**Hand-over after visit: compressed-air rivet nut gun**

The customer builds trailers and steel cabinets and puts threaded inserts into sheet that can be reached from one side only. Two distributors want the same tool. We need a hand-held pneumatic gun that sets blind rivet nuts. Plan on 4,000 a year.

What it must do:
- Set M5 nuts all day. They close at 6 kN. Over-driving breaks an M5 screw, so the user must be able to turn the gun down.
- Accept M8 and M10 heads later. The M10 nuts close at 12 kN. Nuts collapse by up to 5 mm.
- Run nuts on and back off at 400 rpm or more.
- Change heads without tools. The threaded end wears, and they want to replace it from any fastener dealer.
- Work up to 500 nuts a shift.

Handling:
- One hand holds it and works both directions. No control may need more than 25 N, and letting go must stop it.
- Under 2 kg. No longer than 240 mm with its hose plug, and no wider than 50 mm, because it goes inside channels.
- It hangs from a balancer on a hook of 2.5 mm wire.

Air: their lines run at 6.2 bar and are capped at 6.9. The hoses have 1/4 inch quick couplings, and our plugs have G1/4 threads. The air carries water and rust flakes. Spent air must be silenced and must not blow at the face. The EN ISO 11148 safety rules for hand-held air tools apply.

Price: distributors will pay about 240 euros, so the works cost has to stay under 120.

Our shop is the usual one for air tools: assembly and test benches, grinding, gear cutting, milling and turning in house. Outside we have plastic moulders, sheet-metal shops, several kinds of foundry, sintering, hardening, plating and painting, and the catalogue houses.

The designer's answer:

**From pull to torque**

The nut has to be run on, drawn together and run off. With an oiled thread and a rolling thrust bearing I take torque as 0.15 × pull × thread diameter. M5 needs 0.15 × 6 kN × 5 mm = 4.5 N m. M10 needs 0.15 × 12 kN × 10 mm = 18 N m. An M5 screw twists off at about 10 N m. The gun therefore needs 18 N m at 6.2 bar and a way down to about 5. I size the drive for 23 N m.

**Turn the nut shut, or pull it shut**

An air-over-oil ram would pull without twisting the screw. It has to do 12 kN × 5 mm = 60 J, which at 0.62 N/mm² takes 97 cm³ of air. With a 44 mm piston, about what a 50 mm barrel allows, that is a 64 mm stroke, plus the oil ram. The motor for running on is still needed, and the cost aim doesn't carry both. I let the motor do everything: the screw keeps turning and draws the nut shut until the motor stalls. The stroke is then limited only by the length of thread that projects.

**A small fast motor and two gear stages**

The vane motor has a 27 mm bore and is 47 mm long, in a 34 mm seat. I estimate 0.9 N m stalled at 6.9 bar, and about 10,500 rpm free, 12,000 at most.

One planetary stage of 5.7 to 1 would need 18 / (5.7 × 0.91) = 3.5 N m from the motor at 6.2 bar, against 0.81 available. That means a cylinder of about 200 mm. Even with the 39 mm seat that a 50 mm barrel allows, it is over 150 mm. About 120 mm of gun lies ahead of it, so the 240 mm limit rules it out.

Two stages give 5.7² = 32.5. At 83% efficiency the spindle has 0.9 × 32.5 × 0.83 = 24 N m at 6.9 bar and 22 at 6.2.

This costs speed: 10,500 / 32.5 = 323 rpm. A ratio of 26 would reach 400 rpm but leave 0.81 × 26 × 0.83 = 17.5 N m, too little for M10. I keep the torque.

Both stages use 10-tooth suns, three 18-tooth planets and one 47-tooth ring, all of module 0.6. One hob cuts every external gear and one broach the ring, which serves the cost aim. The second stage carries more torque, so its planets are 11 mm wide against 6.

**Keeping 23 N m out of the wrist**

The nosepiece's teeth hold the nut, and its 21 mm hexagon sits in the nose housing. The ring gear is pressed into the same housing. The two reactions nearly cancel there, and only the motor's torque of about 1 N m reaches the body.

The pull also closes on itself: screw head, thrust bearing, nosepiece, nut. It bypasses gears and spindle. With the screw head rubbing on plain steel, friction would take 0.12 × 6 kN × 3.4 mm = 2.4 N m, over half of what M5 needs. So a 5 × 15 mm needle thrust set goes under the head.

**A head that comes off by hand**

Two 5 mm balls reach 0.75 mm behind the flats of the nosepiece. Pulling the sleeve back 5.5 mm lets them move out 0.95 mm, and the head comes away whole.

The threaded end is a stock M5 × 40 cap screw of class 12.9. At 6.7 kN it bears 6,700 / 14.2 = 470 N/mm². A 3.94 mm bit turns it by its socket. A wire ring keeps screw, driver and thrust set in the nosepiece, whose 16.5 mm bore passes the 16 mm head of an M10 screw.

**Turning the gun down for M5**

A clutch that covers 4.5 to 18 N m adds length and a set of hardened parts. I use a throttle at the inlet instead, for cost. Its knob turns 90 degrees between stops. At the low stop only a 0.25 mm² slit is open, and the screw should stall at 4 N m or less. The M5 setting should lie 7 to 40 degrees up. Both figures are estimates.

**Two buttons, one hand**

One trigger with a reversing lever needs a shift of grip. Two buttons, 18.5 mm apart, each work a three-way valve. At rest each valve vents its side of the motor.

The stems are 5 mm. Air at 6.9 bar pushes back with 0.69 × 19.6 = 13.5 N and the spring with up to 7 N, 20.5 in all. A 6 mm stem would need 26.5 N and miss the limit.

**A solid grip with drilled airways**

The body is sand-cast A356. Die casting would trap pores in a solid grip up to 32 mm thick, just where the passages are drilled, and the die costs far more than a pattern at 4,000 a year. The casting needs draft, a parting on the middle plane and stock on the seats. Resin seals its pores before powder coating.

The 45 mm barrel leaves room for a shallow belt round the cylinder. Spent air runs through it and down the grip to a muffler at its foot, below the hand.

**How the rest is made**

- Nose housing: C45, turned, with a broached hexagon and a groove where the broach runs out.
- Sleeve, spindle and nosepiece: 42CrMo4, turned and hardened. The driver is S7 tool steel.
- Sun, planets and rotor: 16MnCr5, hobbed and case-hardened. The rotor has a neck for the hob's run-out.
- Ring gear and carriers: 42CrMo4, broached and nitrided.
- Cylinder and end plates: cast iron, turned, with ground, honed or lapped running faces.
- Vanes: phenolic laminate, milled.
- Valve bushings are brass and stems stainless, because the air is wet.
- Buttons, regulator block and muffler base: free-cutting steel, turned and blackened.
- Regulator spool and muffler cup: 6061 aluminium, turned and milled.
- Thrust plate: 100Cr6, turned, hardened and ground.
- Gear washer and gasket: cut from sheet. Springs and wire rings: coiled.

Bought: bearings, balls, thrust washer and needle cage, cap screw, dowels, spring pins, passage plugs, retaining rings, O-rings, coupling plug, strainer and muffler mesh.

**Order of assembly**

1. Plug the reverse passage and leak-test the body. Fit the valves and pin on the buttons.
2. Build the motor. The rear bearing is pressed on until its plate nips a 0.04 mm feeler, the front one until its plate meets the cylinder. Slide the motor in on its gasket, with the key pin in the keyway.
3. Fill the nose housing: bearings, spindle, ring gear, both stages, 3 ml of grease, washer. Add balls, spring, sleeve and wire ring.
4. Screw the housing on to 50 N m. That clamps ring gear and motor with about 50 / (0.2 × 0.04) = 6 kN. A 0.8 mm gap stays open at the joint, so the thread loads the stack and not the body's face.
5. Fit regulator, strainer, plug and muffler, then the head. Test speed and stall torque.

**Check against the brief**

- M5 at 6 kN: not safely met yet. 5 N m should give 6.7 kN at the right throttle setting, but only 4.4 kN if the rotor's weakest angle gives two thirds. To reach 6 kN there, the setting must average 4.5 × 3/2 = 6.8 N m. The strongest angle may then give 9 N m, and 10 if the line rises from 6.2 to 6.9 bar, which twists off the screw. The throttle alone doesn't settle this, so a pressure regulator or a clutch must be added. With the longer cylinder the low stop may give up to 4 × 58 / 47 = 4.9 N m, so its slit must be tested with it.
- M10 at 12 kN: likely missed at some rotor angles. 22 N m gives 14.7 kN, but at the rotor's weakest angle the motor may give only two thirds of that, 9.8 kN. The cylinder must grow to 47 × 12 / 9.8 = 58 mm, which takes more air and may cost some speed. That leaves nothing over, so a prototype must first show 18 N m at that angle on 6.2 bar.
- M8 and M10 heads: to be tested. The bore passes their screw heads, but stock needle thrust bearings for these screws don't fit in 16.5 mm. The heads are still to be designed, and the M10 pull depends on their friction. Plain steel would take another 0.12 × 12 kN × 6.5 mm = 9.4 N m, so they must carry needle bearings in a wider part ahead of the housing.
- Collapse of 5 mm: met on M5, whose screw projects 14.5 mm. M8 and M10 depend on their heads.
- 400 rpm: missed. I expect about 325 forward and 310 in reverse. Will the customer accept 3.4 seconds for the M5 screw's 18 turns instead of 2.7, and up to 3.4 × 58 / 47 = 4.2 with the longer cylinder, or pay for a wider motor with larger airways and a lower ratio?
- Head change without tools: met, though the screw often has to be turned by hand until the drive engages. Renewing the screw means picking out a wire ring.
- Screw from any dealer: met.
- 500 nuts a shift: to be tested. Screw, thrust set and vanes are renewable.
- One hand: met. Letting go: to be tested. Where the inlet shuts, the spring still pushes with about 5.6 N, and seal friction must stay below that even on throttled air.
- 25 N: to be tested. The buttons need about 21 N plus seal friction, and the sleeve 7 to 10. The knob's drag isn't worked out.
- Under 2 kg: to be checked. It is 1.7 now and about 1.8 with the longer cylinder, and the stronger drive and the regulator or clutch add to that.
- 240 × 50 mm: width met, length to be checked. It is 211 × 45 now. The longer cylinder makes it up to 222, which leaves 18 mm for a stronger drive and any clutch.
- Balancer hook: met for hooks bent to 4 mm inside radius or more. The hole is 5 mm long, and over that length such a bend rises 4 − √(4² − 2.5²) = 0.9 mm, so the 2.5 mm wire needs 3.4 mm of the hole's 4. A 3 mm hole might bind on a hook bent tighter than about 6.5 mm.
- 6.9 bar: missed by the drive. Each body is also to be leak-tested. The spindle may see 24 to 26 N m there, above the 23 I size for. With the longer cylinder that becomes up to 26 × 58 / 47 = 32 N m. A jam at the rotor's strongest angle may add a third, so gears, spindle and the M8 and M10 heads' drivers must be sized for 32 × 4 / 3 = 43 N m. Tooth widths, planet pins and both ends of the spindle have still to be worked out for that, before the cylinder grows. The M5 driver sees no more than the 10 or so at which its screw twists off.
- Coupling: met, the regulator block's G1/4 port takes the 1/4 inch plug.
- Wet, dirty air: to be tested. A strainer stops the larger flakes. The iron motor parts depend on daily oil.
- Exhaust away from the face: met, it leaves at the grip's foot. Noise is to be tested.
- EN ISO 11148: to be assessed.
- Works cost: not costed. Shared gear teeth, the throttle, the stock screw and the sand casting serve it.

The main weak spot is the throttle. It holds no set pressure, and full air twists off an M5 screw. A worn motor may not turn at the low stop. Users must start there and set a trial nut, but that is no cure. Before release a pressure regulator or a clutch must be added that keeps M5 above 4.5 N m and safely below 10. Neither is in the model yet.

The model that follows has neither the longer cylinder nor the stronger drive yet. Both hold up its release, as do the customer's answer on speed and the tests, safety assessment and costing still open. The M8 and M10 heads can come later.

design.py (build123d, millimetres) builds the pieces and their assembly, and ends with product, the parts list, where each made piece names the folder of its shop programs. Its other words: bodies: what moves as one, the first standing still; joins: how the copies of a body hold; joints: a tree, each at 0 in the pose drawn; flexible: thin and springy; stops: copies that meet at the end of a range; couples: gears, screws, belts and cables; followers: pushed along until they touch; springs: their two ends; order: each copy with the way it comes from, and how far; show: about six seconds of the product at work; stands: false if it is held, hung or bolted down; planet: wheels on a carrier; pushed: stays until it is moved on; yearly: how many are made in a year; spec: the ratings, loads, sizes and flows of such a product; fills: oil, gas, sand, potting or vacuum in a vessel, not drawn. Part 1 of 2:

FILE: design.py
"""Pneumatic rivet nut gun: a reversible vane motor turns the mandrel through two planetary stages."""
from collections import namedtuple
from math import acos, cos, pi, radians, sin, sqrt, tan

from build123d import *


Thread = namedtuple("Thread", "d pitch")
Bearing = namedtuple("Bearing", "bore inner_ring outside width")
Seal = namedtuple("Seal", "bore cord root")
Stage = namedtuple("Stage", "planet_w pin_d carrier_t")
Clip = namedtuple("Clip", "groove_d groove_w thickness free_d")

# x runs back from the body's front face. Round pieces lie along their own z;
# their outlines are rows of (diameter, z), or (diameter, z, radius) where an arc arrives; a groove is (diameter, from, to).
AXIS_HEIGHT = 158
BARREL_D, BODY_LENGTH, BODY_CORNER, BODY_CROWN = 45, 87.3, 3, 1.3
PLAY, TIGHT, PIN_FIT, BEARING_FIT, FLOAT, REAMING = 0.04, 0.03, 0.02, 0.006, 0.2, 0.2  # running fit, press fits, k5 journal, end float, a reamer's cut

# Motor: up to 12,000 rpm free; on 6.9 bar it gives 1.03 N m over a turn, and stalls at 0.9 after vane friction
MOTOR_D, CYLINDER_BORE, CYLINDER_LENGTH, ECCENTRIC = 34, 27, 47, 1.75
ROTOR_D, ROTOR_LENGTH, ROTOR_SHOULDER_D, ROTOR_NECK_D = 23.4, CYLINDER_LENGTH - 2 * PLAY, 8, 4.9
VANES, VANE_T, VANE_HEIGHT, VANE_END, VANE_LENGTH = 5, 2, 7.2, 5, CYLINDER_LENGTH - 0.15
SLOT_W, SLOT_FLOOR = 2.1, 4.3
REAR_PLATE_T, FRONT_PLATE_T, PLATE_WEB, PLATE_HOLE, PLATE_RELIEF = 8, 14, 3, 8.3, 0.4
REAR_BEARING, FRONT_BEARING, SPINDLE_BEARING = Bearing(6, 8.9, 15, 5), Bearing(8, 11.5, 19, 6), Bearing(10, 16.4, 30, 9)  # 696, 698, 6200
GASKET_D, GASKET_HOLE, GASKET_T = MOTOR_D - 0.5, 24, 0.8  # hard fibre, centred by the bore
MOTOR_PIN_D, MOTOR_PIN_LENGTH, MOTOR_PIN_DEPTH, MOTOR_PIN_Y, MOTOR_PIN_Z = 2.5, 10, 5, 3, -14
PLATE_PIN_HOLE, PLATE_PIN_DEPTH = 3, 6  # clears the spring pin's free 2.9
X_KEY, KEY_LENGTH, KEY_DEPTH, KEYWAY_W, KEYWAY_R, KEYWAY_END = 17, 6, 4.4, 3.2, 17.8, 19  # a pin on top of the front plate lines the ports up
WINDOW_W, WINDOW_Y, WINDOW_FLOOR, CHANNEL_FLOOR = 6.35, 7.5, -2, -13  # the inlets are open from 38 to 81 degrees past the seal line
START_HOLE_D, START_HOLE = 2.5, (9.5, -11)  # leads reverse air under the vanes; the forward window is open to the plate
KIDNEY_W, KIDNEY_DEPTH, KIDNEY = 3.2, 1.2, [START_HOLE, (6, 4)]  # one vane's slot always lies over it
OUTLET_D, OUTLET_X = 5, (54, 60.5, 67)

# Gears: 20 degree involute, 5.7 to 1 a stage; in grease they pass 83%, for up to 370 rpm and over 23 N m at the spindle
MODULE, SUN_TEETH, PLANET_TEETH, RING_TEETH, PLANETS, BACKLASH = 0.6, 10, 18, 47, 3, 0.03
SUN_SHIFT, PLANET_SHIFT, SUN_D, PLANET_D, TOOTH_CASE = 0.4, 0.16, 7.5, 12.2, 0.2 * MODULE
STAGE_RATIO = 1 + RING_TEETH / SUN_TEETH
ORBIT = MODULE * (RING_TEETH - PLANET_TEETH) / 2
STAGES = FIRST, SECOND = Stage(6, 4, 6), Stage(11, 5, 7)
RING_BORE, RING_LENGTH, RING_FIT = 27.4, 24, 0.06  # pressed in and clamped endwise
CARRIER_D, SPLINE_D, SPLINE_BORE, SUN_TURN = 26.8, 7, 5.7, 180 / SUN_TEETH
WASHER_D, WASHER_HOLE, WASHER_T = MOTOR_D - 0.3, 9, 0.91

# Stations of the stack in the barrel
X_REAR_PLATE = 73
X_FLOOR = X_REAR_PLATE + REAR_PLATE_T + GASKET_T
X_CYLINDER = X_REAR_PLATE - CYLINDER_LENGTH
X_WASHER = X_CYLINDER - FRONT_PLATE_T - WASHER_T
X_RING = X_WASHER - RING_LENGTH
X_CARRIERS = [X_WASHER - sum(stage.planet_w + stage.carrier_t + 2 * FLOAT for stage in STAGES[:n]) for n in (1, 2)]
X_CLIPS = X_CARRIERS[1] - 2.5
X_BEARINGS = X_CLIPS - 2 * SPINDLE_BEARING.width

# Nose housing and quick-change sleeve
X_NECK, X_SLEEVE, X_SHOULDER, X_TAPER = -73.5, -72.5, -42.5, -27
MOUTH_D, COLLAR_D, SHOULDER_D = 27, 33.5, 38
SLEEVE_D, SLEEVE_LENGTH, SLEEVE_WAIST_D, SLEEVE_BAND = 39.5, 24.5, 38.5, 14
BEADS, BEAD_START, BEAD_PITCH, BEAD_W, BEAD_R = 3, 1.6, 3.8, 2.6, 2
SLEEVE_TRAVEL = X_SHOULDER - X_SLEEVE - SLEEVE_LENGTH
JOINT_GAP = 0.8  # stays open, so that the thread clamps ring gear, washer and motor
JOINT_THREAD, JOINT_LENGTH, JOINT_RELIEF_D = Thread(40, 1), 12, 38.5  # M40 x 1, tightened to 50 N m by a strap wrench
NECK_D, X_COLLAR, X_SOCKET_FLOOR, X_HEX_END, X_BALLS = 29.5, -49, -53, -58, -65.5
BALL_D, BALL_HOLE, BALL_THROAT, BALL_LIP = 5, 5.1, 4.5, 11.2  # the narrower throat keeps the ball from falling in
LAND_START, LAND_END, SLEEVE_RECESS_D, RAMP, WIRE_D, WIRE_ARC = 3.6, 8.5, 31.4, 35, 1, 330  # sleeve and nosepiece cam the balls by 35 degree ramps
LAND_D, BALL_LIFT = NECK_D + FLOAT, (SLEEVE_RECESS_D - NECK_D) / 2
X_WIRE = X_SLEEVE + LAND_START - (WIRE_D - FLOAT * cos(radians(RAMP))) / 2 / sin(radians(RAMP))  # the ramp rests on the wire ring
SLEEVE_SPRING = {"wire": 1.3, "outer": 32.8, "active_coils": 2, "free_length": 31, "fitted_length": X_COLLAR - X_SLEEVE - LAND_END}

X_TIP, TIP_D, NOSE_AF, NOSE_CONE, NOSE_TURN = -98.5, 14, 21, 20, -20
TIP_TEETH, TOOTH_DEPTH = 30, 0.4
NOSE_CORNERS, NOSE_LENGTH, SOCKET_AF = NOSE_AF / cos(pi / 6), X_SOCKET_FLOOR - X_TIP, NOSE_AF + 0.15
MANDREL_D, MANDREL_LENGTH, MANDREL_HEAD_D, MANDREL_KEY, MANDREL_SOCKET = 5, 40, 8.5, 4, 2.75  # ISO 4762 M5 x 40, class 12.9
X_THRUST, HEAD_BORE, X_HEAD_RING = -79, 16.5, -55.2  # the bore passes an M10 mandrel's head, and a wire ring in its mouth keeps all in
THRUST_D, CAGE_BORE, THRUST_HOLE, THRUST_WASHER_T, CAGE_T, THRUST_PLATE_T = 15, 5.05, 5.2, 1, 2, 3  # AXK 0515 on AS 0515
X_MANDREL = X_THRUST + THRUST_WASHER_T + CAGE_T + THRUST_PLATE_T
X_DRIVER = X_MANDREL + MANDREL_D
DRIVER_D, DRIVER_LENGTH, BIT_AF, BIT_LENGTH = 16.3, 23, 3.94, 2.6
FORK_D, FORK_DEPTH, FORK_ROOT, FORK_LEAD = 14.4, 7.6, 0.8, 1  # fork and tang are chamfered to find each other
SPINDLE_HEAD_D, TANG_W, TANG_LENGTH, SPINDLE_AF, HEX_PLAY, SPINDLE_TURN = 16, 6, 7, 8, 0.09, 30

# Grip sections, whose corners are then rounded off: z, front, back, half thickness, fullness in front and behind (0.55 is an ellipse)
GRIP = [
    (-12, 30.5, 85, 16, 0.9, 0.8), (-18, 30.5, 85, 16, 0.9, 0.8), (-21.5, 30.5, 85, 16, 0.9, 0.78), (-26, 30.5, 77.5, 16, 0.9, 0.78),
    (-32, 30.5, 71.5, 16, 0.9, 0.78), (-40, 30.5, 68, 16, 0.9, 0.78), (-48, 30.5, 71.5, 16, 0.9, 0.74), (-58, 30.5, 75, 16, 0.9, 0.68),
    (-64.5, 30.5, 77.5, 16, 0.9, 0.64), (-68, 36, 78.5, 15.8, 0.84, 0.62), (-71.5, 42, 79.5, 15.5, 0.72, 0.62), (-79, 46, 81, 15, 0.62, 0.62),
    (-91, 45, 83, 14.3, 0.62, 0.62), (-104, 44.5, 84, 13.5, 0.62, 0.62), (-118, 44, 84, 13, 0.62, 0.62),
]
GRIP_BOTTOM, GRIP_BLEND = -114, 3
EYE_X, EYE_Z, EYE_R, EYE_T, EYE_HOLE, EYE_HOLE_Z, EYE_BLEND = 26.5, 22.3, 7.5, 5, 4, 25, 3
PANEL_X, PANEL_SIZE, PANEL_DEPTH, PANEL_DRAFT = 45, (30.5, 22), 0.8, 12
BOSS_D, BOSS_HEIGHT = 22, 9

# Button valves; their z starts at the bushing's seat. Round each bushing lie a vent room, a motor room and the supply chamber.
X_VALVES, VALVE_Z = 31, (-37, -55.5)
BUSHING_AF, BUSHING_D, BUSHING_HEAD, BUSHING_FLANGE = 13, 14, 5, 1
BUTTON_D, BUTTON_RIM, BUTTON_DOME, HUB_D, HUB_LENGTH, BUTTON_GAP = 17, 1.3, 2, 10.5, 4.2, 0.8
BUTTON_PIN_D, BUTTON_PIN_LENGTH, BUTTON_PIN_AT, BUTTON_TURN = 2, 10, 2, 25
STROKE, VALVE_BORE, VALVE_THREAD, BUSHING_LENGTH, RECESS_D = 3.2, 5, Thread(11, 0.75), 17, 11.2  # M11 x 0.75, 2 N m with thread sealant
SEAT_D, VENT_ROOM_D, VENT_ROOM_END, CHAMBER_D, CHAMBER_DEPTH = 14.5, 11.5, 6.2, 9, 24.8
VALVE_THREAD_END, VALVE_TAP_DEPTH, VALVE_CORE, VALVE_CORE_DEPTH = 10, 11.2, 10.2, 14.7
VENT_WAIST_D, VENT_HOLES, VENT_HOLE_D, VENT_HOLE_AT = 8, 8, 1.5, 5
FEED_WAIST_D, FEED_HOLES, FEED_HOLE_D, FEED_HOLE_AT = 7, 4, 2.5, 13.1
STEM_D, STEM_WAIST_D, STEM_IN_BUTTON, STEM_FLANGE_D, STEM_FLANGE_T, STEM_TAIL_D = VALVE_BORE - PLAY, 2.5, 4.5, 7, 0.8, 3.8
STEM_WAIST = (4.2, 14.6)  # the vent shuts after 1.55 mm, and the inlet opens after 1.9
STEM_GUIDE, STEM_FLATS = (7, 9), 1.45  # a three-cornered collar that guides the stem and lets air by
Z_HUB = -BUSHING_HEAD - BUTTON_GAP
Z_SPRING = BUSHING_LENGTH + STEM_FLANGE_T
VALVE_SPRING = {"wire": 0.5, "outer": 5.5, "active_coils": 4, "free_length": 10.2, "fitted_length": CHAMBER_DEPTH - Z_SPRING}

# O-rings (bore, cord, root of the groove) and the middles of their grooves
STEM_SEAL, STEM_SEAL_AT = Seal(3, 1, 3.22), 15.9
HEAD_SEAL, HEAD_SEAL_BORE, HEAD_SEAL_DEPTH = Seal(11, 1, 10.7), 13.1, 0.8  # under the bushing's flange
NOSE_SEAL, NOSE_SEAL_AT = Seal(7.5, 1, 7.5), 15.8
SPOOL_SEAL, SPOOL_SEALS_AT = Seal(6, 1, 6.25), (-4, 4)
BLOCK_SEAL, BLOCK_SEAL_AT, BLOCK_SEAL_BORE = Seal(11.2, 1.5, 11.2), -1, 13.5  # in the thread's relief
LEAD_IN = 0.25
LEAD_IN_LENGTH = LEAD_IN / tan(radians(30))

# Drilled passages; their plugs go in with sealant
SUPPLY_D, SUPPLY_Y, SUPPLY_END = 5, 2.2, (50, 5.9, -36.5)
EXHAUST_D, EXHAUST_START, EXHAUST_END = 6.5, (56.8, -1, GRIP_BOTTOM), (64.6, -7, -14.5)
DRAIN_D, DRAIN_START, DRAIN_END = 5, (50, 2.5, GRIP_BOTTOM), (53.7, 2.7, -72.5)  # the idle side's own way to the muffler
LINK_D, LINK_Y = 3.5, -3.6
LINK_START, LINK_END = (X_CYLINDER, LINK_Y, -13), (44.7, LINK_Y, -33.8)  # forward air; the drill comes in through the barrel's mouth
RISER_D, RISER_Y, RISER_START, RISER_END, FLANK_Y = 4.2, 10.2, -63, -13, 15.8  # reverse air, drilled from under the valves and from the far flank
SCREW_PLUG_D, SCREW_PLUG_LENGTH, SCREW_PLUG_TAPS = 5, 4, (5.2, 6.5)
RETURN_ANGLE, RETURN_OFFSET, RETURNS = 36, 3, ((74, 31), (278, 28))  # from the vent rooms to belt and drain: bearing round the valve, depth
BRIDGE_BEARING, BRIDGE_DEPTH = 135, 17.5  # two more meet between the valves, so that either vents through both returns
X_RISER = X_VALVES + (VALVE_THREAD_END + VALVE_CORE_DEPTH) / 2
FORWARD_WINDOW_AT, REVERSE_WINDOW_AT = WINDOW_W / 2, X_RISER - X_CYLINDER
BELT_D, BELT_X = 38, (51, 70)  # carries spent air round the cylinder

# Regulator and plug; their z starts at the grip and runs outward
INLET_X, INLET_Z, INLET_ANGLE = 76, -109.5, 21
PIPE_THREAD, PIPE_CORE, INLET_DEPTH, INLET_THREAD_DEPTH = Thread(13.16, 1.337), 11.8, 17, 14.5  # ISO 228 G1/4; the block goes in with thread locker, the plug with sealant
BLOCK_AF, BLOCK_HEX, BLOCK_LENGTH, BLOCK_COLLAR_D = 16, 22, 25, 15.5
SPOOL_AT, SPOOL_D, SPOOL_TAIL, KNOB_D, KNOB_LENGTH = 7.5, 8, 2.3, 11.5, 5.5
KNURLS, KNURL_DEPTH, KNURL_TWIST = 30, 0.2, 30
DIMPLE_D, DIMPLE_DEPTH, DIMPLE_AT = 2.5, 0.1, 17.25
BLOCK_SPIGOT, AIRWAY_D, PORT_DEPTH, FILTER_D, FILTER_T = 12, 5, 12.5, 11.5, 1.5
# At the low stop air passes only a slit of 0.25 mm2, so little against the motor's leaks that it stalls under the M5 head's 5 N m.
# Turned left, the slit deepens; from 40 degrees the notch opens, to 13 mm2.
SPOOL_TURN, NOTCH_W, NOTCH_FLOOR, SLIT_W, SLIT_R, SLIT_OFFSET = 90, 4.5, 0.8, 0.7, 2.5, 2.2
STOP_PIN_D, STOP_PIN_LENGTH, STOP_PIN_AT, STOP_PIN_TIP = 1.5, 8, 7.1, 5.1  # under the knob
STOP_START, STOP_R, STOP_W, STOP_DEPTH, INDEX_W, INDEX_DEPTH = 45, 4.5, 2, 1.9, 0.8, 0.3  # the pin's slot in the block, and the line on the knob's face
FILTER_AT, PLUG_THREAD, PLUG_BORE = BLOCK_LENGTH - PORT_DEPTH, PORT_DEPTH - FILTER_T, 7
PLUG_AF, PLUG_HEX, PLUG_LENGTH, PLUG_RING_D, PLUG_TIP_D = 14, 6, 25, 12.5, 10

# Muffler; its z starts at the grip and runs down
MUFFLER_X, MUFFLER_AF, MUFFLER_HEX, MUFFLER_TURN = 54, 17, 5, 15
CUP_D, CUP_LENGTH, CUP_CORNER = 14.5, 20, 2
VENTS, VENT_W, VENT_FIRST, VENT_PITCH, VENT_DEPTH, VENT_ANGLE = 4, 1.4, 2.8, 4, 3.6, 16
MUFFLER_THREAD, MUFFLER_CORE, MUFFLER_THREAD_DEPTH, MUFFLER_PORT_DEPTH = Thread(16, 1), 15, 9, 12  # M16 x 1
MUFFLER_SPIGOT, MUFFLER_BORE, CUP_SEAT_D, CUP_SEAT, CUP_FIT, CUP_FLOOR = 7, 10.5, 12.5, 7, 0.055, 1.5
ELEMENT_D, ELEMENT_T = 12, 1
Z_ELEMENT = MUFFLER_HEX - CUP_SEAT - ELEMENT_T

SPINDLE_CLIP, BORE_CLIP, SPOOL_CLIP = Clip(9.6, 1.1, 1, 13.5), Clip(31.4, 1.3, 1.2, 26.5), Clip(7.6, 0.9, 0.8, 10)


def slant(angle):
    """The direction that lies so many degrees behind straight down."""
    return Vector(sin(radians(angle)), 0, -cos(radians(angle)))


def along_x(x, z=0):
    return Plane((x, 0, z), x_dir=(0, 1, 0), z_dir=(1, 0, 0)).location


def passage(start, end, d):
    """Start, direction, diameter and depth of a drilling."""
    way = Vector(end) - start
    return Vector(start), way.normalized(), d, way.length


def air_return(z, bearing, depth):
    """A drilling that slants out of a valve's mouth."""
    axis = (along_x(X_VALVES, z) * Rot(Z=bearing) * Pos(X=RETURN_OFFSET) * Rot(Y=RETURN_ANGLE)).z_axis
    return axis.position, axis.direction, LINK_D, depth


INLET = Plane((INLET_X, 0, INLET_Z), x_dir=(0, 1, 0), z_dir=slant(INLET_ANGLE))
OUTLET = Plane((MUFFLER_X, 0, GRIP_BOTTOM), x_dir=(-1, 0, 0), z_dir=(0, 0, -1))
LONG_PASSAGES = [passage(INLET.origin + (0, SUPPLY_Y, 0), SUPPLY_END, SUPPLY_D), passage(EXHAUST_START, EXHAUST_END, EXHAUST_D), passage(LINK_START, LINK_END, LINK_D)]
PLUGGED_PASSAGES = [passage((X_RISER, RISER_Y, RISER_START), (X_RISER, RISER_Y, RISER_END), RISER_D),
                    passage((X_RISER, FLANK_Y, VALVE_Z[1]), (X_RISER, 0, VALVE_Z[1]), RISER_D)]
RETURN_PASSAGES = [passage(DRAIN_START, DRAIN_END, DRAIN_D), *[air_return(z, *way) for z, way in zip(VALVE_Z, RETURNS)],
                   *[air_return(z, side * BRIDGE_BEARING, BRIDGE_DEPTH) for z, side in zip(VALVE_Z, (-1, 1))]]


def seal_groove(seal, at):
    """Root diameter and both flanks of an O-ring's groove."""
    half = 1.3 * seal.cord / 2
    return seal.root, at - half, at + half


def ramp(d0, d1, angle=RAMP):
    """The length of a cone between two diameters."""
    return (d1 - d0) / 2 / tan(radians(angle))


def rod(d, start, end, edge=0.3):
    """The outline of a plain round with broken edges."""
    return [(d - 2 * edge, start), (d, start + edge), (d, end - edge), (d - 2 * edge, end)]


def arc_radius(chord, rise):
    return (chord ** 2 / 4 + rise ** 2) / (2 * rise)


def steps(start, *rounds):
    """The outline of square steps, each given by its diameter and its end."""
    starts = [start, *[end for _, end in rounds]]
    return [row for (d, end), z in zip(rounds, starts) for row in ((d, z), (d, end))]


def plate_bore(bearing, thickness):
    """Shaft hole, relief for the inner ring and bearing pocket (H7, a push fit) of an end plate."""
    return [*steps(0, (PLATE_HOLE, PLATE_WEB - PLATE_RELIEF), (bearing.inner_ring + 3, PLATE_WEB), (bearing.outside, thickness - 0.3)), (bearing.outside + 0.6, thickness)]


def half_section(outline):
    """What lies between a turned outline and its axis."""
    rows = [(0, outline[0][1]), *outline, (0, outline[-1][1]), (0, outline[0][1])]
    with BuildSketch(Plane.XZ) as section:
        with BuildLine():
            for (d0, z0, *_), (d1, z1, *radius) in zip(rows, rows[1:]):
                if radius:
                    RadiusArc((d0 / 2, z0), (d1 / 2, z1), -radius[0])
                elif (d0, z0) != (d1, z1):
                    Line((d0 / 2, z0), (d1 / 2, z1))
        make_face()
    return section.sketch


def turn(outline, mode=Mode.ADD, at=Location()):
    revolve(at * half_section(outline), Axis.Z.located(at), mode=mode)


def bore(outline, at=Location()):
    turn(outline, Mode.SUBTRACT, at)


def ring(outside, inside, length, start=0):
    with BuildPart() as part:
        with BuildSketch(Plane.XY.offset(start)):
            Circle(outside / 2)
            if inside:
                Circle(inside / 2, mode=Mode.SUBTRACT)
        extrude(amount=length)
    return part.part


def groove(*grooves):
    for d, start, end in grooves:
        add(ring(d + 10, d, end - start, start), mode=Mode.SUBTRACT)


def recess(*grooves, at=Location()):
    for d, start, end in grooves:
        bore([(d, start), (d, end)], at)


def drill(start, direction, d, depth):
    """A blind hole that ends in the drill's point."""
    bore([(d, 0), (d, depth), (0, depth + 0.3 * d)], Plane(start, z_dir=direction).location)


def hexagon(across_flats, start, end, mode=Mode.ADD):
    with BuildSketch(Plane.XY.offset(start)) as sketch:
        RegularPolygon(across_flats / 2, 6, major_radius=False)
    extrude(sketch.sketch, end - start, mode=mode)


def flats(count, distance, start, end):
    """Mills flats at that distance from the axis."""
    with BuildSketch(Plane.XY.offset(start)) as sketch:
        Circle(BARREL_D)
        RegularPolygon(distance, count, major_radius=False, mode=Mode.SUBTRACT)
    extrude(sketch.sketch, end - start, mode=Mode.SUBTRACT)


def cross_hole(d, z, x=0, angle=0):
    with Locations(Rot(Z=angle) * Plane.XZ.location * Pos(x, z)):
        Cylinder(d / 2, BARREL_D, mode=Mode.SUBTRACT)


def gear_outline(teeth, shift, thinning=BACKLASH, tip_d=None, root_d=None):
    """Involute teeth, one of them on +x."""
    pressure = radians(20)
    tip = (tip_d or MODULE * (teeth + 2 + 2 * shift)) / 2
    root = (root_d or MODULE * (teeth - 2.5 + 2 * shift)) / 2
    base = MODULE * teeth / 2 * cos(pressure)
    heel = root + 0.3 * MODULE if root < base else root  # where the root's rounding begins
    half_at_base = (pi / 2 + 2 * shift * tan(pressure) - thinning / MODULE) / teeth + tan(pressure) - pressure
    radii = [max(root, base) + (tip - max(root, base)) * k / 4 for k in range(5)]
    flank = [(r, half_at_base - tan(acos(base / r)) + acos(base / r)) for r in radii]
    with BuildSketch() as sketch:
        with BuildLine():
            for k in range(teeth):
                def point(r, angle):
                    return r * cos(2 * pi * k / teeth + angle), r * sin(2 * pi * k / teeth + angle)
                foot, top = flank[0][1], flank[-1][1]
                for side in (-1, 1):
                    Spline([point(r, side * angle) for r, angle in flank])
                    if root < base:
                        Line(point(heel, side * foot), point(base, side * foot))
                ThreePointArc(point(tip, -top), point(tip, 0), point(tip, top))
                ThreePointArc(point(heel, foot), point(root, pi / teeth), point(heel, 2 * pi / teeth - foot))
        make_face()
    return sketch.sketch


def ring_teeth():
    return gear_outline(RING_TEETH, PLANET_SHIFT, -BACKLASH, MODULE * (RING_TEETH + 2.5 + 2 * PLANET_SHIFT), RING_BORE)


def sun_teeth():
    return gear_outline(SUN_TEETH, SUN_SHIFT, tip_d=SUN_D)


def sun_socket():
    return gear_outline(SUN_TEETH, SUN_SHIFT, BACKLASH + TIGHT, SPLINE_D - TIGHT, SPLINE_BORE)


BACK_D = BARREL_D - 2 * BODY_CORNER + 1
BARREL = [(BARREL_D, 0), (BARREL_D, BODY_LENGTH - BODY_CORNER), (BACK_D, BODY_LENGTH, BODY_CORNER), (0, BODY_LENGTH + BODY_CROWN, arc_radius(BACK_D, BODY_CROWN))]
X_BORE = JOINT_LENGTH + 3
BARREL_BORE = [(JOINT_THREAD.d, 0), (JOINT_THREAD.d, X_BORE), (MOTOR_D + 0.8, X_BORE), (MOTOR_D, X_BORE + 0.7), (MOTOR_D, X_FLOOR)]
BARREL_GROOVES = [(JOINT_THREAD.d + 0.3, JOINT_LENGTH, X_BORE), (BELT_D, *BELT_X)]
VALVE_CAVITY = [*steps(-2, (SEAT_D, 0), (HEAD_SEAL_BORE, HEAD_SEAL_DEPTH), (VENT_ROOM_D, VENT_ROOM_END), (VALVE_THREAD.d, VALVE_TAP_DEPTH), (VALVE_CORE, VALVE_CORE_DEPTH)),
                (CHAMBER_D + 2 * LEAD_IN, VALVE_CORE_DEPTH), *steps(VALVE_CORE_DEPTH + LEAD_IN_LENGTH, (CHAMBER_D, Z_SPRING), (CHAMBER_D - REAMING, CHAMBER_DEPTH))]


def grip_section(z, front, back, half, full_front, full_back):
    middle = (front + back) / 2
    with BuildLine(Plane.XY.offset(z)) as outline:
        for end, full in ((front, full_front), (back, full_back)):
            for y in (half, -half):
                Bezier((end, 0), (end, y * full), (middle + (end - middle) * full, y), (middle, y))
    return Face(outline.wire())


def smoothed(rows):
    """Cuts the corners of a table of sections."""
    return [rows[0], *[[p + (q - p) * t for p, q in zip(a, b)] for a, b in zip(rows, rows[1:]) for t in (0.25, 0.75)], rows[-1]]


def body_form():
    """The outside of the body, before its foot is faced."""
    with BuildPart() as form:
        loft([grip_section(*row) for row in smoothed(smoothed(GRIP))])
        turn(BARREL, at=along_x(0) * Rot(Z=90))
        fillet(form.edges(Select.NEW), GRIP_BLEND)
        turn([(BOSS_D - 8, -BOSS_HEIGHT), (BOSS_D, 4 - BOSS_HEIGHT, 4), (BOSS_D, 3)], at=OUTLET.location * Rot(Z=180))
        with BuildSketch(Plane.XZ * Pos(EYE_X, EYE_Z)) as eye:
            Circle(EYE_R)
            Rectangle(3 * EYE_R, EYE_R + 1, align=(Align.CENTER, Align.MAX))
            fillet(eye.vertices().sort_by_distance((0, 0))[:2], EYE_BLEND)
        extrude(amount=EYE_T / 2, both=True, taper=5)
        with BuildPart(mode=Mode.SUBTRACT):
            with BuildSketch(Plane.XZ.offset(BARREL_D / 2 - 4)), Locations((PANEL_X, 0)):
                RectangleRounded(*PANEL_SIZE, 1.5)
            extrude(amount=5, taper=-PANEL_DRAFT)
            mirror(about=Plane.XZ)
            bore(rod(BARREL_D - 2 * PANEL_DEPTH, 0, BODY_LENGTH), along_x(0) * Rot(Z=90))
    return form.part


def make_body():
    with BuildPart() as body:
        add(body_form())
        for foot in (OUTLET, INLET):
            split(bisect_by=foot, keep=Keep.BOTTOM)
        cross_hole(EYE_HOLE, EYE_HOLE_Z, EYE_X)
        bore(BARREL_BORE, along_x(0))
        recess(*BARREL_GROOVES, at=along_x(0))
        with BuildSketch(Plane.YZ):
            SlotCenterPoint((0, MOTOR_D / 2), (0, KEYWAY_R), KEYWAY_W)
        extrude(amount=KEYWAY_END, mode=Mode.SUBTRACT)
        for z in VALVE_Z:
            bore(VALVE_CAVITY, along_x(X_VALVES, z))
        bore([(PIPE_CORE, -INLET_DEPTH), (PIPE_CORE, -INLET_THREAD_DEPTH), (PIPE_THREAD.d, -INLET_THREAD_DEPTH), (PIPE_THREAD.d, 0)], INLET.location)
        bore([*steps(PIPE_RELIEF[1], (BLOCK_SEAL_BORE, -LEAD_IN_LENGTH)), (BLOCK_SEAL_BORE + 2 * LEAD_IN, 0)], INLET.location)
        bore([(MUFFLER_CORE, -MUFFLER_PORT_DEPTH), (MUFFLER_CORE, -MUFFLER_THREAD_DEPTH), (MUFFLER_THREAD.d, -MUFFLER_THREAD_DEPTH), (MUFFLER_THREAD.d, 0)], OUTLET.location)
        for drilling in LONG_PASSAGES + PLUGGED_PASSAGES + RETURN_PASSAGES:
            drill(*drilling)
        for (start, way, *_), depth in zip(PLUGGED_PASSAGES, SCREW_PLUG_TAPS):
            bore(steps(-15, (SCREW_PLUG_D + 0.5, 0), (SCREW_PLUG_D, depth)), Plane(start, z_dir=way).location)
    return body.part


HOUSING = [(MOUTH_D - 1, X_NECK), (MOUTH_D, X_NECK + 0.5), (MOUTH_D, X_SLEEVE), (NECK_D, X_SLEEVE + ramp(MOUTH_D, NECK_D, 45)),
           (NECK_D, X_COLLAR), (COLLAR_D, X_COLLAR), (COLLAR_D, X_SHOULDER), (SHOULDER_D, X_SHOULDER), (BARREL_D, X_TAPER)]
HOUSING_SPIGOT = [(BARREL_D, -JOINT_GAP), (JOINT_THREAD.d, -JOINT_GAP), *rod(JOINT_THREAD.d, 0, JOINT_LENGTH, 0.8)[2:]]
HOUSING_SOCKET = [(SOCKET_AF, X_NECK), (SOCKET_AF, X_SOCKET_FLOOR), (SPINDLE_HEAD_D + 1, X_SOCKET_FLOOR)]
HOUSING_SEATS = [(SPINDLE_HEAD_D + 1, X_BEARINGS - 1), (SPINDLE_BEARING.outside - 5, X_BEARINGS - 1), (SPINDLE_BEARING.outside - 5, X_BEARINGS), (SPINDLE_BEARING.outside, X_BEARINGS),
                 (SPINDLE_BEARING.outside, X_RING), (MOTOR_D, X_RING), (MOTOR_D, JOINT_LENGTH - 0.4), (MOTOR_D + 0.4, JOINT_LENGTH)]
WIRE_GROOVE = (NECK_D - WIRE_D, X_WIRE - 0.55 * WIRE_D, X_WIRE + 0.55 * WIRE_D)
JOINT_RELIEF = (JOINT_RELIEF_D, -JOINT_GAP, 2 - JOINT_GAP)
BORE_CLIP_GROOVE = (BORE_CLIP.groove_d, X_CLIPS, X_CLIPS + BORE_CLIP.groove_w)
CHIP_GROOVE = (NOSE_CORNERS + 0.6, X_HEX_END, X_HEX_END + 2.5)  # the broach runs out here


def make_nose_housing():
    with BuildPart() as housing:
        turn(HOUSING + HOUSING_SPIGOT)
        groove(WIRE_GROOVE, JOINT_RELIEF)
        bore(HOUSING_SOCKET + HOUSING_SEATS)
        recess(BORE_CLIP_GROOVE, CHIP_GROOVE)
        hexagon(SOCKET_AF + 0.01, X_NECK, X_HEX_END, Mode.SUBTRACT)
        cross_hole(BALL_THROAT, X_BALLS)
        for side in (-1, 1):
            drill((0, side * NECK_D, X_BALLS), (0, -side, 0), BALL_HOLE, NECK_D - BALL_LIP)
    return housing.part


SLEEVE = [(SLEEVE_WAIST_D - 2, 0), (SLEEVE_WAIST_D, 1, 1),
          *[row for k in range(BEADS) for z in [BEAD_START + k * BEAD_PITCH] for row in ((SLEEVE_WAIST_D, z), (SLEEVE_D, z + BEAD_W / 2, BEAD_R), (SLEEVE_WAIST_D, z + BEAD_W, BEAD_R))],
          (SLEEVE_WAIST_D, SLEEVE_BAND - 0.5), (SLEEVE_D, SLEEVE_BAND), (SLEEVE_D, SLEEVE_LENGTH - 0.3), (SLEEVE_D - 0.6, SLEEVE_LENGTH)]
SLEEVE_BORE = [*steps(0, (SLEEVE_RECESS_D, LAND_START - ramp(LAND_D, SLEEVE_RECESS_D))), *steps(LAND_START, (LAND_D, LAND_END), (COLLAR_D + FLOAT, SLEEVE_LENGTH))]


def make_sleeve():
    with BuildPart() as sleeve:
        turn(SLEEVE)
        bore(SLEEVE_BORE)
    return sleeve.part


def open_ring(d):
    with BuildPart() as wire:
        with BuildSketch(Plane.XZ), Locations((d / 2, 0)):
            Circle(WIRE_D / 2)
        revolve(axis=Axis.Z, revolution_arc=WIRE_ARC)
    return wire.part


def make_wire_ring():
    return open_ring(NECK_D)


def make_head_ring():
    return open_ring(HEAD_BORE)


def coil(spring):
    return ring(spring["outer"], spring["outer"] - 2 * spring["wire"], spring["fitted_length"])


def make_sleeve_spring():
    return coil(SLEEVE_SPRING)


def make_valve_spring():
    return coil(VALVE_SPRING)


NOSE_HEX_END, THRUST_SEAT, BALLS_AT = X_HEX_END - X_TIP, X_THRUST - X_TIP, X_BALLS - X_TIP
NOSE_D, BALL_GROOVE_D, BALL_GROOVE = NOSE_CORNERS + 0.2, NECK_D - 2 * BALL_D, (BALLS_AT - 1.5, BALLS_AT + 0.9)
NOSEPIECE = [(TIP_D, 0), (NOSE_D, NOSE_CONE),
             (NOSE_D, BALL_GROOVE[0] - ramp(BALL_GROOVE_D, NOSE_D, 60)), *[(BALL_GROOVE_D, z) for z in BALL_GROOVE], (NOSE_D, BALL_GROOVE[1] + ramp(BALL_GROOVE_D, NOSE_D)),
             (NOSE_D, NOSE_HEX_END), (NOSE_AF - 0.2, NOSE_HEX_END + 1), (NOSE_AF - 0.2, NOSE_LENGTH - 1.3), (NOSE_AF - 2, NOSE_LENGTH)]
NOSEPIECE_BORE = [*steps(0, (THRUST_HOLE, THRUST_SEAT)), (HEAD_BORE - 1, THRUST_SEAT), *steps(THRUST_SEAT + 0.5, (HEAD_BORE, NOSE_LENGTH))]
HEAD_RING_GROOVE = (HEAD_BORE + WIRE_D, X_HEAD_RING - X_TIP - 0.55 * WIRE_D, X_HEAD_RING - X_TIP + 0.55 * WIRE_D)


def make_nosepiece():
    with BuildPart() as nose:
        turn(NOSEPIECE)
        hexagon(NOSE_AF, 0, NOSE_LENGTH, Mode.INTERSECT)
        bore(NOSEPIECE_BORE)
        recess(HEAD_RING_GROOVE)
        with BuildSketch(*[Plane.YZ.rotated((0, 0, 360 * k / TIP_TEETH)).offset(2) for k in range(TIP_TEETH)]):
            Polygon((-TOOTH_DEPTH, 0), (TOOTH_DEPTH, 0), (0, TOOTH_DEPTH), align=None)
        extrude(amount=TIP_D / 2, mode=Mode.SUBTRACT)
    return nose.part


def make_thrust_plate():
    return ring(THRUST_D, THRUST_HOLE, THRUST_PLATE_T)


DRIVER_SHOULDER = X_HEAD_RING - WIRE_D - X_DRIVER
DRIVER = [*rod(1.2 * BIT_AF, -BIT_LENGTH, 0, 0.5)[:2], (1.2 * BIT_AF, 0), *rod(DRIVER_D, 0, DRIVER_SHOULDER, 0.5)[:2],
          (DRIVER_D, DRIVER_SHOULDER), (FORK_D, DRIVER_SHOULDER), *rod(FORK_D, 0, DRIVER_LENGTH, 0.5)[2:]]


def make_driver():
    with BuildPart() as driver:
        turn(DRIVER)
        flats(6, BIT_AF / 2, -BIT_LENGTH, 0)
        with BuildSketch(Plane.YZ), Locations((0, DRIVER_LENGTH)):
            RectangleRounded(TANG_W + FLOAT, 2 * FORK_DEPTH, FORK_ROOT)
            RegularPolygon((TANG_W + FLOAT) / 2 + FORK_LEAD, 4)
        extrude(amount=DRIVER_D, both=True, mode=Mode.SUBTRACT)
    return driver.part


SPINDLE_FRONT, SPINDLE_HEX = X_DRIVER + DRIVER_LENGTH + FLOAT - TANG_LENGTH - X_BEARINGS, X_CARRIERS[1] - X_BEARINGS
SPINDLE_END, JOURNAL_D = SPINDLE_HEX + SECOND.carrier_t - FLOAT, SPINDLE_BEARING.bore + BEARING_FIT
SPINDLE = [(SPINDLE_HEAD_D - 1, SPINDLE_FRONT), (SPINDLE_HEAD_D, SPINDLE_FRONT + 0.5), (SPINDLE_HEAD_D, 0), (JOURNAL_D, 0), (JOURNAL_D, SPINDLE_END - 0.8), (JOURNAL_D - 1.6, SPINDLE_END)]
SPINDLE_GROOVE = (SPINDLE_CLIP.groove_d, X_CLIPS - X_BEARINGS, X_CLIPS - X_BEARINGS + SPINDLE_CLIP.groove_w)


def make_spindle():
    with BuildPart() as spindle:
        turn(SPINDLE)
        groove(SPINDLE_GROOVE)
        with BuildSketch(Plane.YZ * Pos(Y=SPINDLE_FRONT)):
            Polygon((TANG_W / 2 - FORK_LEAD, 0), (SPINDLE_HEAD_D, 0), (SPINDLE_HEAD_D, TANG_LENGTH), (TANG_W / 2, TANG_LENGTH), (TANG_W / 2, FORK_LEAD), align=None)
            mirror(about=Plane.YZ)
        extrude(amount=SPINDLE_HEAD_D, both=True, mode=Mode.SUBTRACT)
        flats(6, (SPINDLE_AF - HEX_PLAY) / 2, SPINDLE_HEX, SPINDLE_END)
    return spindle.part


def make_ring_gear():
    with BuildPart() as gear:
        turn(rod(MOTOR_D + RING_FIT, 0, RING_LENGTH, 0.5))
        extrude(ring_teeth(), RING_LENGTH, mode=Mode.SUBTRACT)
    return gear.part


def carrier_disc(stage, first_pin):
    """Its pins are pressed in flush, against a flat anvil."""
    turn(rod(CARRIER_D, 0, stage.carrier_t))
    with PolarLocations(ORBIT, PLANETS, first_pin):
        Hole((stage.pin_d - PIN_FIT) / 2)


def make_first_carrier():
    with BuildPart() as carrier:
        carrier_disc(FIRST, -SUN_TURN)
        extrude(sun_socket(), FIRST.carrier_t, mode=Mode.SUBTRACT)
    return carrier.part


def make_second_carrier():
    with BuildPart() as carrier:
        carrier_disc(SECOND, -SPINDLE_TURN)  # the pins face the hexagon's flats
        hexagon(SPINDLE_AF, 0, SECOND.carrier_t, Mode.SUBTRACT)
    return carrier.part


def make_planet(stage):
    with BuildPart() as planet:
        extrude(gear_outline(PLANET_TEETH, PLANET_SHIFT, tip_d=PLANET_D), stage.planet_w)
        Hole((stage.pin_d + PLAY) / 2)
    return planet.part


SUN_LENGTH = SECOND.planet_w + FIRST.carrier_t
SUN = [*steps(0, (SUN_D, SECOND.planet_w), (SPLINE_D, SUN_LENGTH - 0.9)), (SPLINE_BORE - 0.2, SUN_LENGTH)]  # the topped teeth are its spline, and the full ones its shoulder


def make_sun():
    with BuildPart() as sun:
        extrude(sun_teeth(), SUN_LENGTH)
        turn(SUN, Mode.INTERSECT)
    return sun.part


def make_gear_washer():
    return ring(WASHER_D, WASHER_HOLE, WASHER_T)


PINION = (X_WASHER - X_CYLINDER - FIRST.planet_w, X_WASHER - X_CYLINDER)  # the rotor's z starts at the cylinder's front end
# No bearing meets a shoulder of the rotor. The rear one is pressed on until its plate nips a 0.04 feeler, the front one until its plate lies on the cylinder.
FRONT_JOURNAL = (FRONT_BEARING.bore + BEARING_FIT, -PLATE_WEB - FRONT_BEARING.width, PLAY)
REAR_JOURNAL = (REAR_BEARING.bore + BEARING_FIT, CYLINDER_LENGTH + PLATE_WEB - PLATE_RELIEF, CYLINDER_LENGTH + REAR_PLATE_T - FLOAT)
ROTOR = [*rod(*FRONT_JOURNAL)[:2], (FRONT_JOURNAL[0], PLAY), (ROTOR_D, PLAY), (ROTOR_D, PLAY + ROTOR_LENGTH), (ROTOR_SHOULDER_D, PLAY + ROTOR_LENGTH),
         (ROTOR_SHOULDER_D, REAR_JOURNAL[1]), (REAR_JOURNAL[0], REAR_JOURNAL[1]), *rod(*REAR_JOURNAL)[2:]]


def make_rotor():
    with BuildPart() as rotor:
        turn(ROTOR)
        add(ring(ROTOR_NECK_D, 0, FRONT_JOURNAL[1] - PINION[1], PINION[1]))  # run-out for the hob
        extrude(Pos(Z=PINION[0]) * sun_teeth(), FIRST.planet_w)
        with BuildSketch(), PolarLocations(SLOT_FLOOR, VANES):
            Rectangle(ROTOR_D / 2, SLOT_W, align=(Align.MIN, Align.CENTER))
        extrude(amount=CYLINDER_LENGTH, mode=Mode.SUBTRACT)
    return rotor.part


def make_vane():
    """Its straight edge lies along x; air gets under the curved one."""
    half = VANE_LENGTH / 2
    with BuildPart() as vane:
        with BuildSketch():
            with BuildLine():
                Polyline((-half, -VANE_END), (-half, 0), (half, 0), (half, -VANE_END))
                ThreePointArc((half, -VANE_END), (0, -VANE_HEIGHT), (-half, -VANE_END))
            make_face()
        extrude(amount=VANE_T / 2, both=True)
    return vane.part


def make_cylinder():
    with BuildPart() as cylinder:
        turn(rod(MOTOR_D - PLAY, 0, CYLINDER_LENGTH))
        with Locations((0, ECCENTRIC)):
            Hole(CYLINDER_BORE / 2)
        for edge, floor in ((-WINDOW_Y, WINDOW_FLOOR), (LINK_Y + WINDOW_W / 2, CHANNEL_FLOOR)):  # forward window, and the channel that feeds it
            with BuildSketch(Plane.XZ.offset(-floor)), Locations((edge, 0)):
                RectangleRounded(MOTOR_D, 2 * WINDOW_W, WINDOW_W / 2, align=(Align.MAX, Align.CENTER))
            extrude(amount=MOTOR_D, mode=Mode.SUBTRACT)
        with BuildSketch(Plane.XZ.offset(-WINDOW_FLOOR)), Locations((WINDOW_Y, REVERSE_WINDOW_AT)):
            SlotOverall(MOTOR_D, WINDOW_W, align=(Align.MIN, Align.CENTER))
        extrude(amount=MOTOR_D, mode=Mode.SUBTRACT)
        drill((*START_HOLE, 0), (0, 0, 1), START_HOLE_D, REVERSE_WINDOW_AT)
        for x in OUTLET_X:
            drill((0, 0, x - X_CYLINDER), (0, 1, 0), OUTLET_D, MOTOR_D)
        drill((MOTOR_PIN_Y, MOTOR_PIN_Z, 0), (0, 0, 1), MOTOR_PIN_D, MOTOR_PIN_DEPTH)
    return cylinder.part


def make_rear_plate():
    with BuildPart() as plate:
        turn(rod(MOTOR_D - PLAY, 0, REAR_PLATE_T))
        bore(plate_bore(REAR_BEARING, REAR_PLATE_T))
    return plate.part


def make_front_plate():
    with BuildPart() as plate:
        turn(rod(MOTOR_D - PLAY, 0, FRONT_PLATE_T))
        bore(plate_bore(FRONT_BEARING, FRONT_PLATE_T))
        drill((-MOTOR_PIN_Y, MOTOR_PIN_Z, 0), (0, 0, 1), PLATE_PIN_HOLE, PLATE_PIN_DEPTH)
        drill((0, MOTOR_D / 2, X_CYLINDER - X_KEY), (0, -1, 0), MOTOR_PIN_D, KEY_DEPTH)
        with BuildSketch():
            SlotCenterPoint((Vector(KIDNEY[0]) + KIDNEY[1]) / 2, KIDNEY[1], KIDNEY_W)
            mirror(about=Plane.YZ)
        extrude(amount=KIDNEY_DEPTH, mode=Mode.SUBTRACT)
    return plate.part


def make_gasket():
    return ring(GASKET_D, GASKET_HOLE, GASKET_T)


BUSHING = [(BUSHING_AF - 0.2, -BUSHING_HEAD), (BUSHING_D, 0.5 - BUSHING_HEAD), (BUSHING_D, 0), (VALVE_THREAD.d, 0),
           *rod(VALVE_THREAD.d, 0, VALVE_THREAD_END, 0.5)[2:], *steps(VALVE_THREAD_END, (CHAMBER_D - 0.15, BUSHING_LENGTH))]
BUSHING_BORE = [*steps(-BUSHING_HEAD, (RECESS_D, Z_HUB + STROKE), (VALVE_BORE, BUSHING_LENGTH - 0.5)), (VALVE_BORE + 0.6, BUSHING_LENGTH)]
BUSHING_GROOVES = [seal_groove(NOSE_SEAL, NOSE_SEAL_AT), (FEED_WAIST_D, VALVE_THREAD_END, VALVE_CORE_DEPTH - FLOAT), (VENT_WAIST_D, 1.2, VENT_ROOM_END), (HEAD_SEAL.root, 0, 1.5)]
BUSHING_PORTS = [(VENT_WAIST_D, VENT_HOLES, VENT_HOLE_D, VENT_HOLE_AT), (FEED_WAIST_D, FEED_HOLES, FEED_HOLE_D, FEED_HOLE_AT)]


def make_valve_bushing():
    with BuildPart() as bushing:
        turn(BUSHING)
        flats(6, BUSHING_AF / 2, -BUSHING_HEAD, -BUSHING_FLANGE)
        groove(*BUSHING_GROOVES)
        bore(BUSHING_BORE)
        for _, count, d, z in BUSHING_PORTS:
            for angle in range(0, 180, 360 // count):
                cross_hole(d, z, angle=angle)
    return bushing.part


STEM_START, STEM_END = Z_HUB - STEM_IN_BUTTON, Z_SPRING + 3
STEM = [*rod(STEM_D, STEM_START, 0)[:2], (STEM_D, BUSHING_LENGTH), (STEM_FLANGE_D, BUSHING_LENGTH), (STEM_FLANGE_D, Z_SPRING), (STEM_TAIL_D, Z_SPRING), *rod(STEM_TAIL_D, 0, STEM_END)[2:]]
STEM_GROOVES = [(STEM_WAIST_D, STEM_WAIST[0], STEM_GUIDE[0]), (STEM_WAIST_D, STEM_GUIDE[1], STEM_WAIST[1]), seal_groove(STEM_SEAL, STEM_SEAL_AT)]


def make_valve_stem():
    with BuildPart() as stem:
        turn(STEM)
        groove(*STEM_GROOVES)
        flats(3, STEM_FLATS, *STEM_GUIDE)
        cross_hole(BUTTON_PIN_D, Z_HUB - BUTTON_PIN_AT)
    return stem.part


BUTTON_LENGTH = HUB_LENGTH + BUTTON_RIM + BUTTON_DOME
BUTTON = [*rod(HUB_D, 0, HUB_LENGTH)[:2], (HUB_D, HUB_LENGTH), (BUTTON_D, HUB_LENGTH), (BUTTON_D, HUB_LENGTH + BUTTON_RIM - 0.8),
          (BUTTON_D - 1, HUB_LENGTH + BUTTON_RIM, 0.9), (0, BUTTON_LENGTH, arc_radius(BUTTON_D - 1, BUTTON_DOME))]


def make_button():
    with BuildPart() as button:
        turn(BUTTON)
        bore([(VALVE_BORE, 0), (VALVE_BORE, STEM_IN_BUTTON)])
        cross_hole(BUTTON_PIN_D, BUTTON_PIN_AT)
    return button.part


SPOOL_PLANE = Plane((0, 0, SPOOL_AT), x_dir=(1, 0, 0), z_dir=(0, 1, 0))
DIMPLE = Plane((0, 0, DIMPLE_AT), z_dir=(cos(pi / 6), sin(pi / 6), 0)).offset(-BLOCK_AF / 2)
BLOCK = [*rod(PIPE_THREAD.d, -BLOCK_SPIGOT, 0, 1)[:2], (PIPE_THREAD.d, 0), (BLOCK_AF + 3, 0), (BLOCK_AF + 3, BLOCK_HEX), (BLOCK_COLLAR_D, BLOCK_HEX), *rod(BLOCK_COLLAR_D, 0, BLOCK_LENGTH)[2:]]
PIPE_RELIEF, PORT_RELIEF = (BLOCK_SEAL.root, -2, 0), (PIPE_THREAD.d + 0.2, FILTER_AT, FILTER_AT + 2)


def make_regulator_block():
    with BuildPart() as block:
        turn(BLOCK)
        hexagon(BLOCK_AF, -BLOCK_SPIGOT, BLOCK_LENGTH, Mode.INTERSECT)
        groove(PIPE_RELIEF)
        Hole(AIRWAY_D / 2)
        recess((PIPE_THREAD.d, FILTER_AT, BLOCK_LENGTH), PORT_RELIEF)
        cross_hole(SPOOL_D, SPOOL_AT)
        under_knob = SPOOL_PLANE.offset(BLOCK_AF / 2)
        bore([(SPOOL_D, -STOP_DEPTH - LEAD_IN_LENGTH), *steps(-STOP_DEPTH, (SPOOL_D + 2 * LEAD_IN, 0))], under_knob.location)  # the O-rings pass the slot unsqueezed
        with BuildSketch(under_knob):
            with BuildLine():
                path = CenterArc((0, 0), STOP_R, STOP_START, SPOOL_TURN)
            SlotArc(path, STOP_W)
        extrude(amount=-STOP_DEPTH, mode=Mode.SUBTRACT)
        drill(DIMPLE.origin, DIMPLE.z_dir, DIMPLE_D, DIMPLE_DEPTH)
    return block.part


SPOOL_END, KNOB_END = -BLOCK_AF / 2 - SPOOL_TAIL, BLOCK_AF / 2 + KNOB_LENGTH

SPOOL = [*rod(SPOOL_D - PLAY, SPOOL_END, 0)[:2], (SPOOL_D - PLAY, BLOCK_AF / 2 + 0.1), *rod(KNOB_D, BLOCK_AF / 2 + 0.1, KNOB_END, 0.5)]
SPOOL_GROOVES = [(SPOOL_CLIP.groove_d, -BLOCK_AF / 2 - SPOOL_CLIP.groove_w, -BLOCK_AF / 2), *[seal_groove(SPOOL_SEAL, z) for z in SPOOL_SEALS_AT]]


def make_regulator_spool():
    with BuildPart() as spool:
        turn(SPOOL)
        groove(*SPOOL_GROOVES)
        with Locations((0, NOTCH_FLOOR)):
            Box(KNOB_D, KNOB_D, NOTCH_W, align=(Align.CENTER, Align.MAX, Align.CENTER), mode=Mode.SUBTRACT)
        add(Pos(Y=SLIT_OFFSET) * ring(2 * SPOOL_D, 2 * SLIT_R, SLIT_W, -SLIT_W / 2), mode=Mode.SUBTRACT)
        cross_hole(STOP_PIN_D, STOP_PIN_AT, angle=STOP_START - 90)
        with BuildSketch(Plane.XY.offset(KNOB_END)):
            SlotCenterPoint((0, KNOB_D / 2), (0, 0), INDEX_W)
        extrude(amount=-INDEX_DEPTH, mode=Mode.SUBTRACT)
        with BuildSketch(Plane.XY.offset(BLOCK_AF / 2)) as vee, Locations((KNOB_D / 2 + KNURL_DEPTH, 0)):
            RegularPolygon(2 * KNURL_DEPTH, 4)
        with PolarLocations(0, KNURLS):
            add(Solid.extrude_linear_with_rotation(vee.sketch.face(), (0, 0, BLOCK_AF / 2), (0, 0, KNOB_LENGTH), KNURL_TWIST), mode=Mode.SUBTRACT)
    return spool.part


MUFFLER_BASE = [*rod(MUFFLER_THREAD.d, -MUFFLER_SPIGOT, 0, 0.7)[:2], (MUFFLER_THREAD.d, 0), (MUFFLER_AF + 3, 0), (MUFFLER_AF + 3, MUFFLER_HEX)]
MUFFLER_BASE_BORE = steps(-MUFFLER_SPIGOT, (MUFFLER_BORE, Z_ELEMENT), (CUP_SEAT_D, MUFFLER_HEX))
MUFFLER_RELIEF = (MUFFLER_THREAD.d - 1.5, -2, 0)


def make_muffler_base():
    with BuildPart() as base:
        turn(MUFFLER_BASE)
        hexagon(MUFFLER_AF, -MUFFLER_SPIGOT, MUFFLER_HEX, Mode.INTERSECT)
        groove(MUFFLER_RELIEF)
        bore(MUFFLER_BASE_BORE)
    return base.part


CUP = [*rod(CUP_SEAT_D + CUP_FIT, -CUP_SEAT, 0)[:2], (CUP_SEAT_D + CUP_FIT, 0), *steps(0, (CUP_D, CUP_LENGTH - CUP_CORNER)), (CUP_D - 2 * CUP_CORNER, CUP_LENGTH, CUP_CORNER)]


def make_muffler_cup():
    with BuildPart() as cup:
        turn(CUP)
        bore(steps(-CUP_SEAT, (MUFFLER_BORE, CUP_LENGTH - CUP_FLOOR)))
        with BuildSketch(Plane.XZ), Locations(Location((CUP_D / 2, VENT_FIRST), VENT_ANGLE)):
            with Locations([(0, k * VENT_PITCH) for k in range(VENTS)]):
                Rectangle(2 * VENT_DEPTH, VENT_W)
                Rectangle(CUP_D, VENT_W, align=(Align.MIN, Align.CENTER))
        extrude(amount=CUP_D, both=True, mode=Mode.SUBTRACT)
    return cup.part
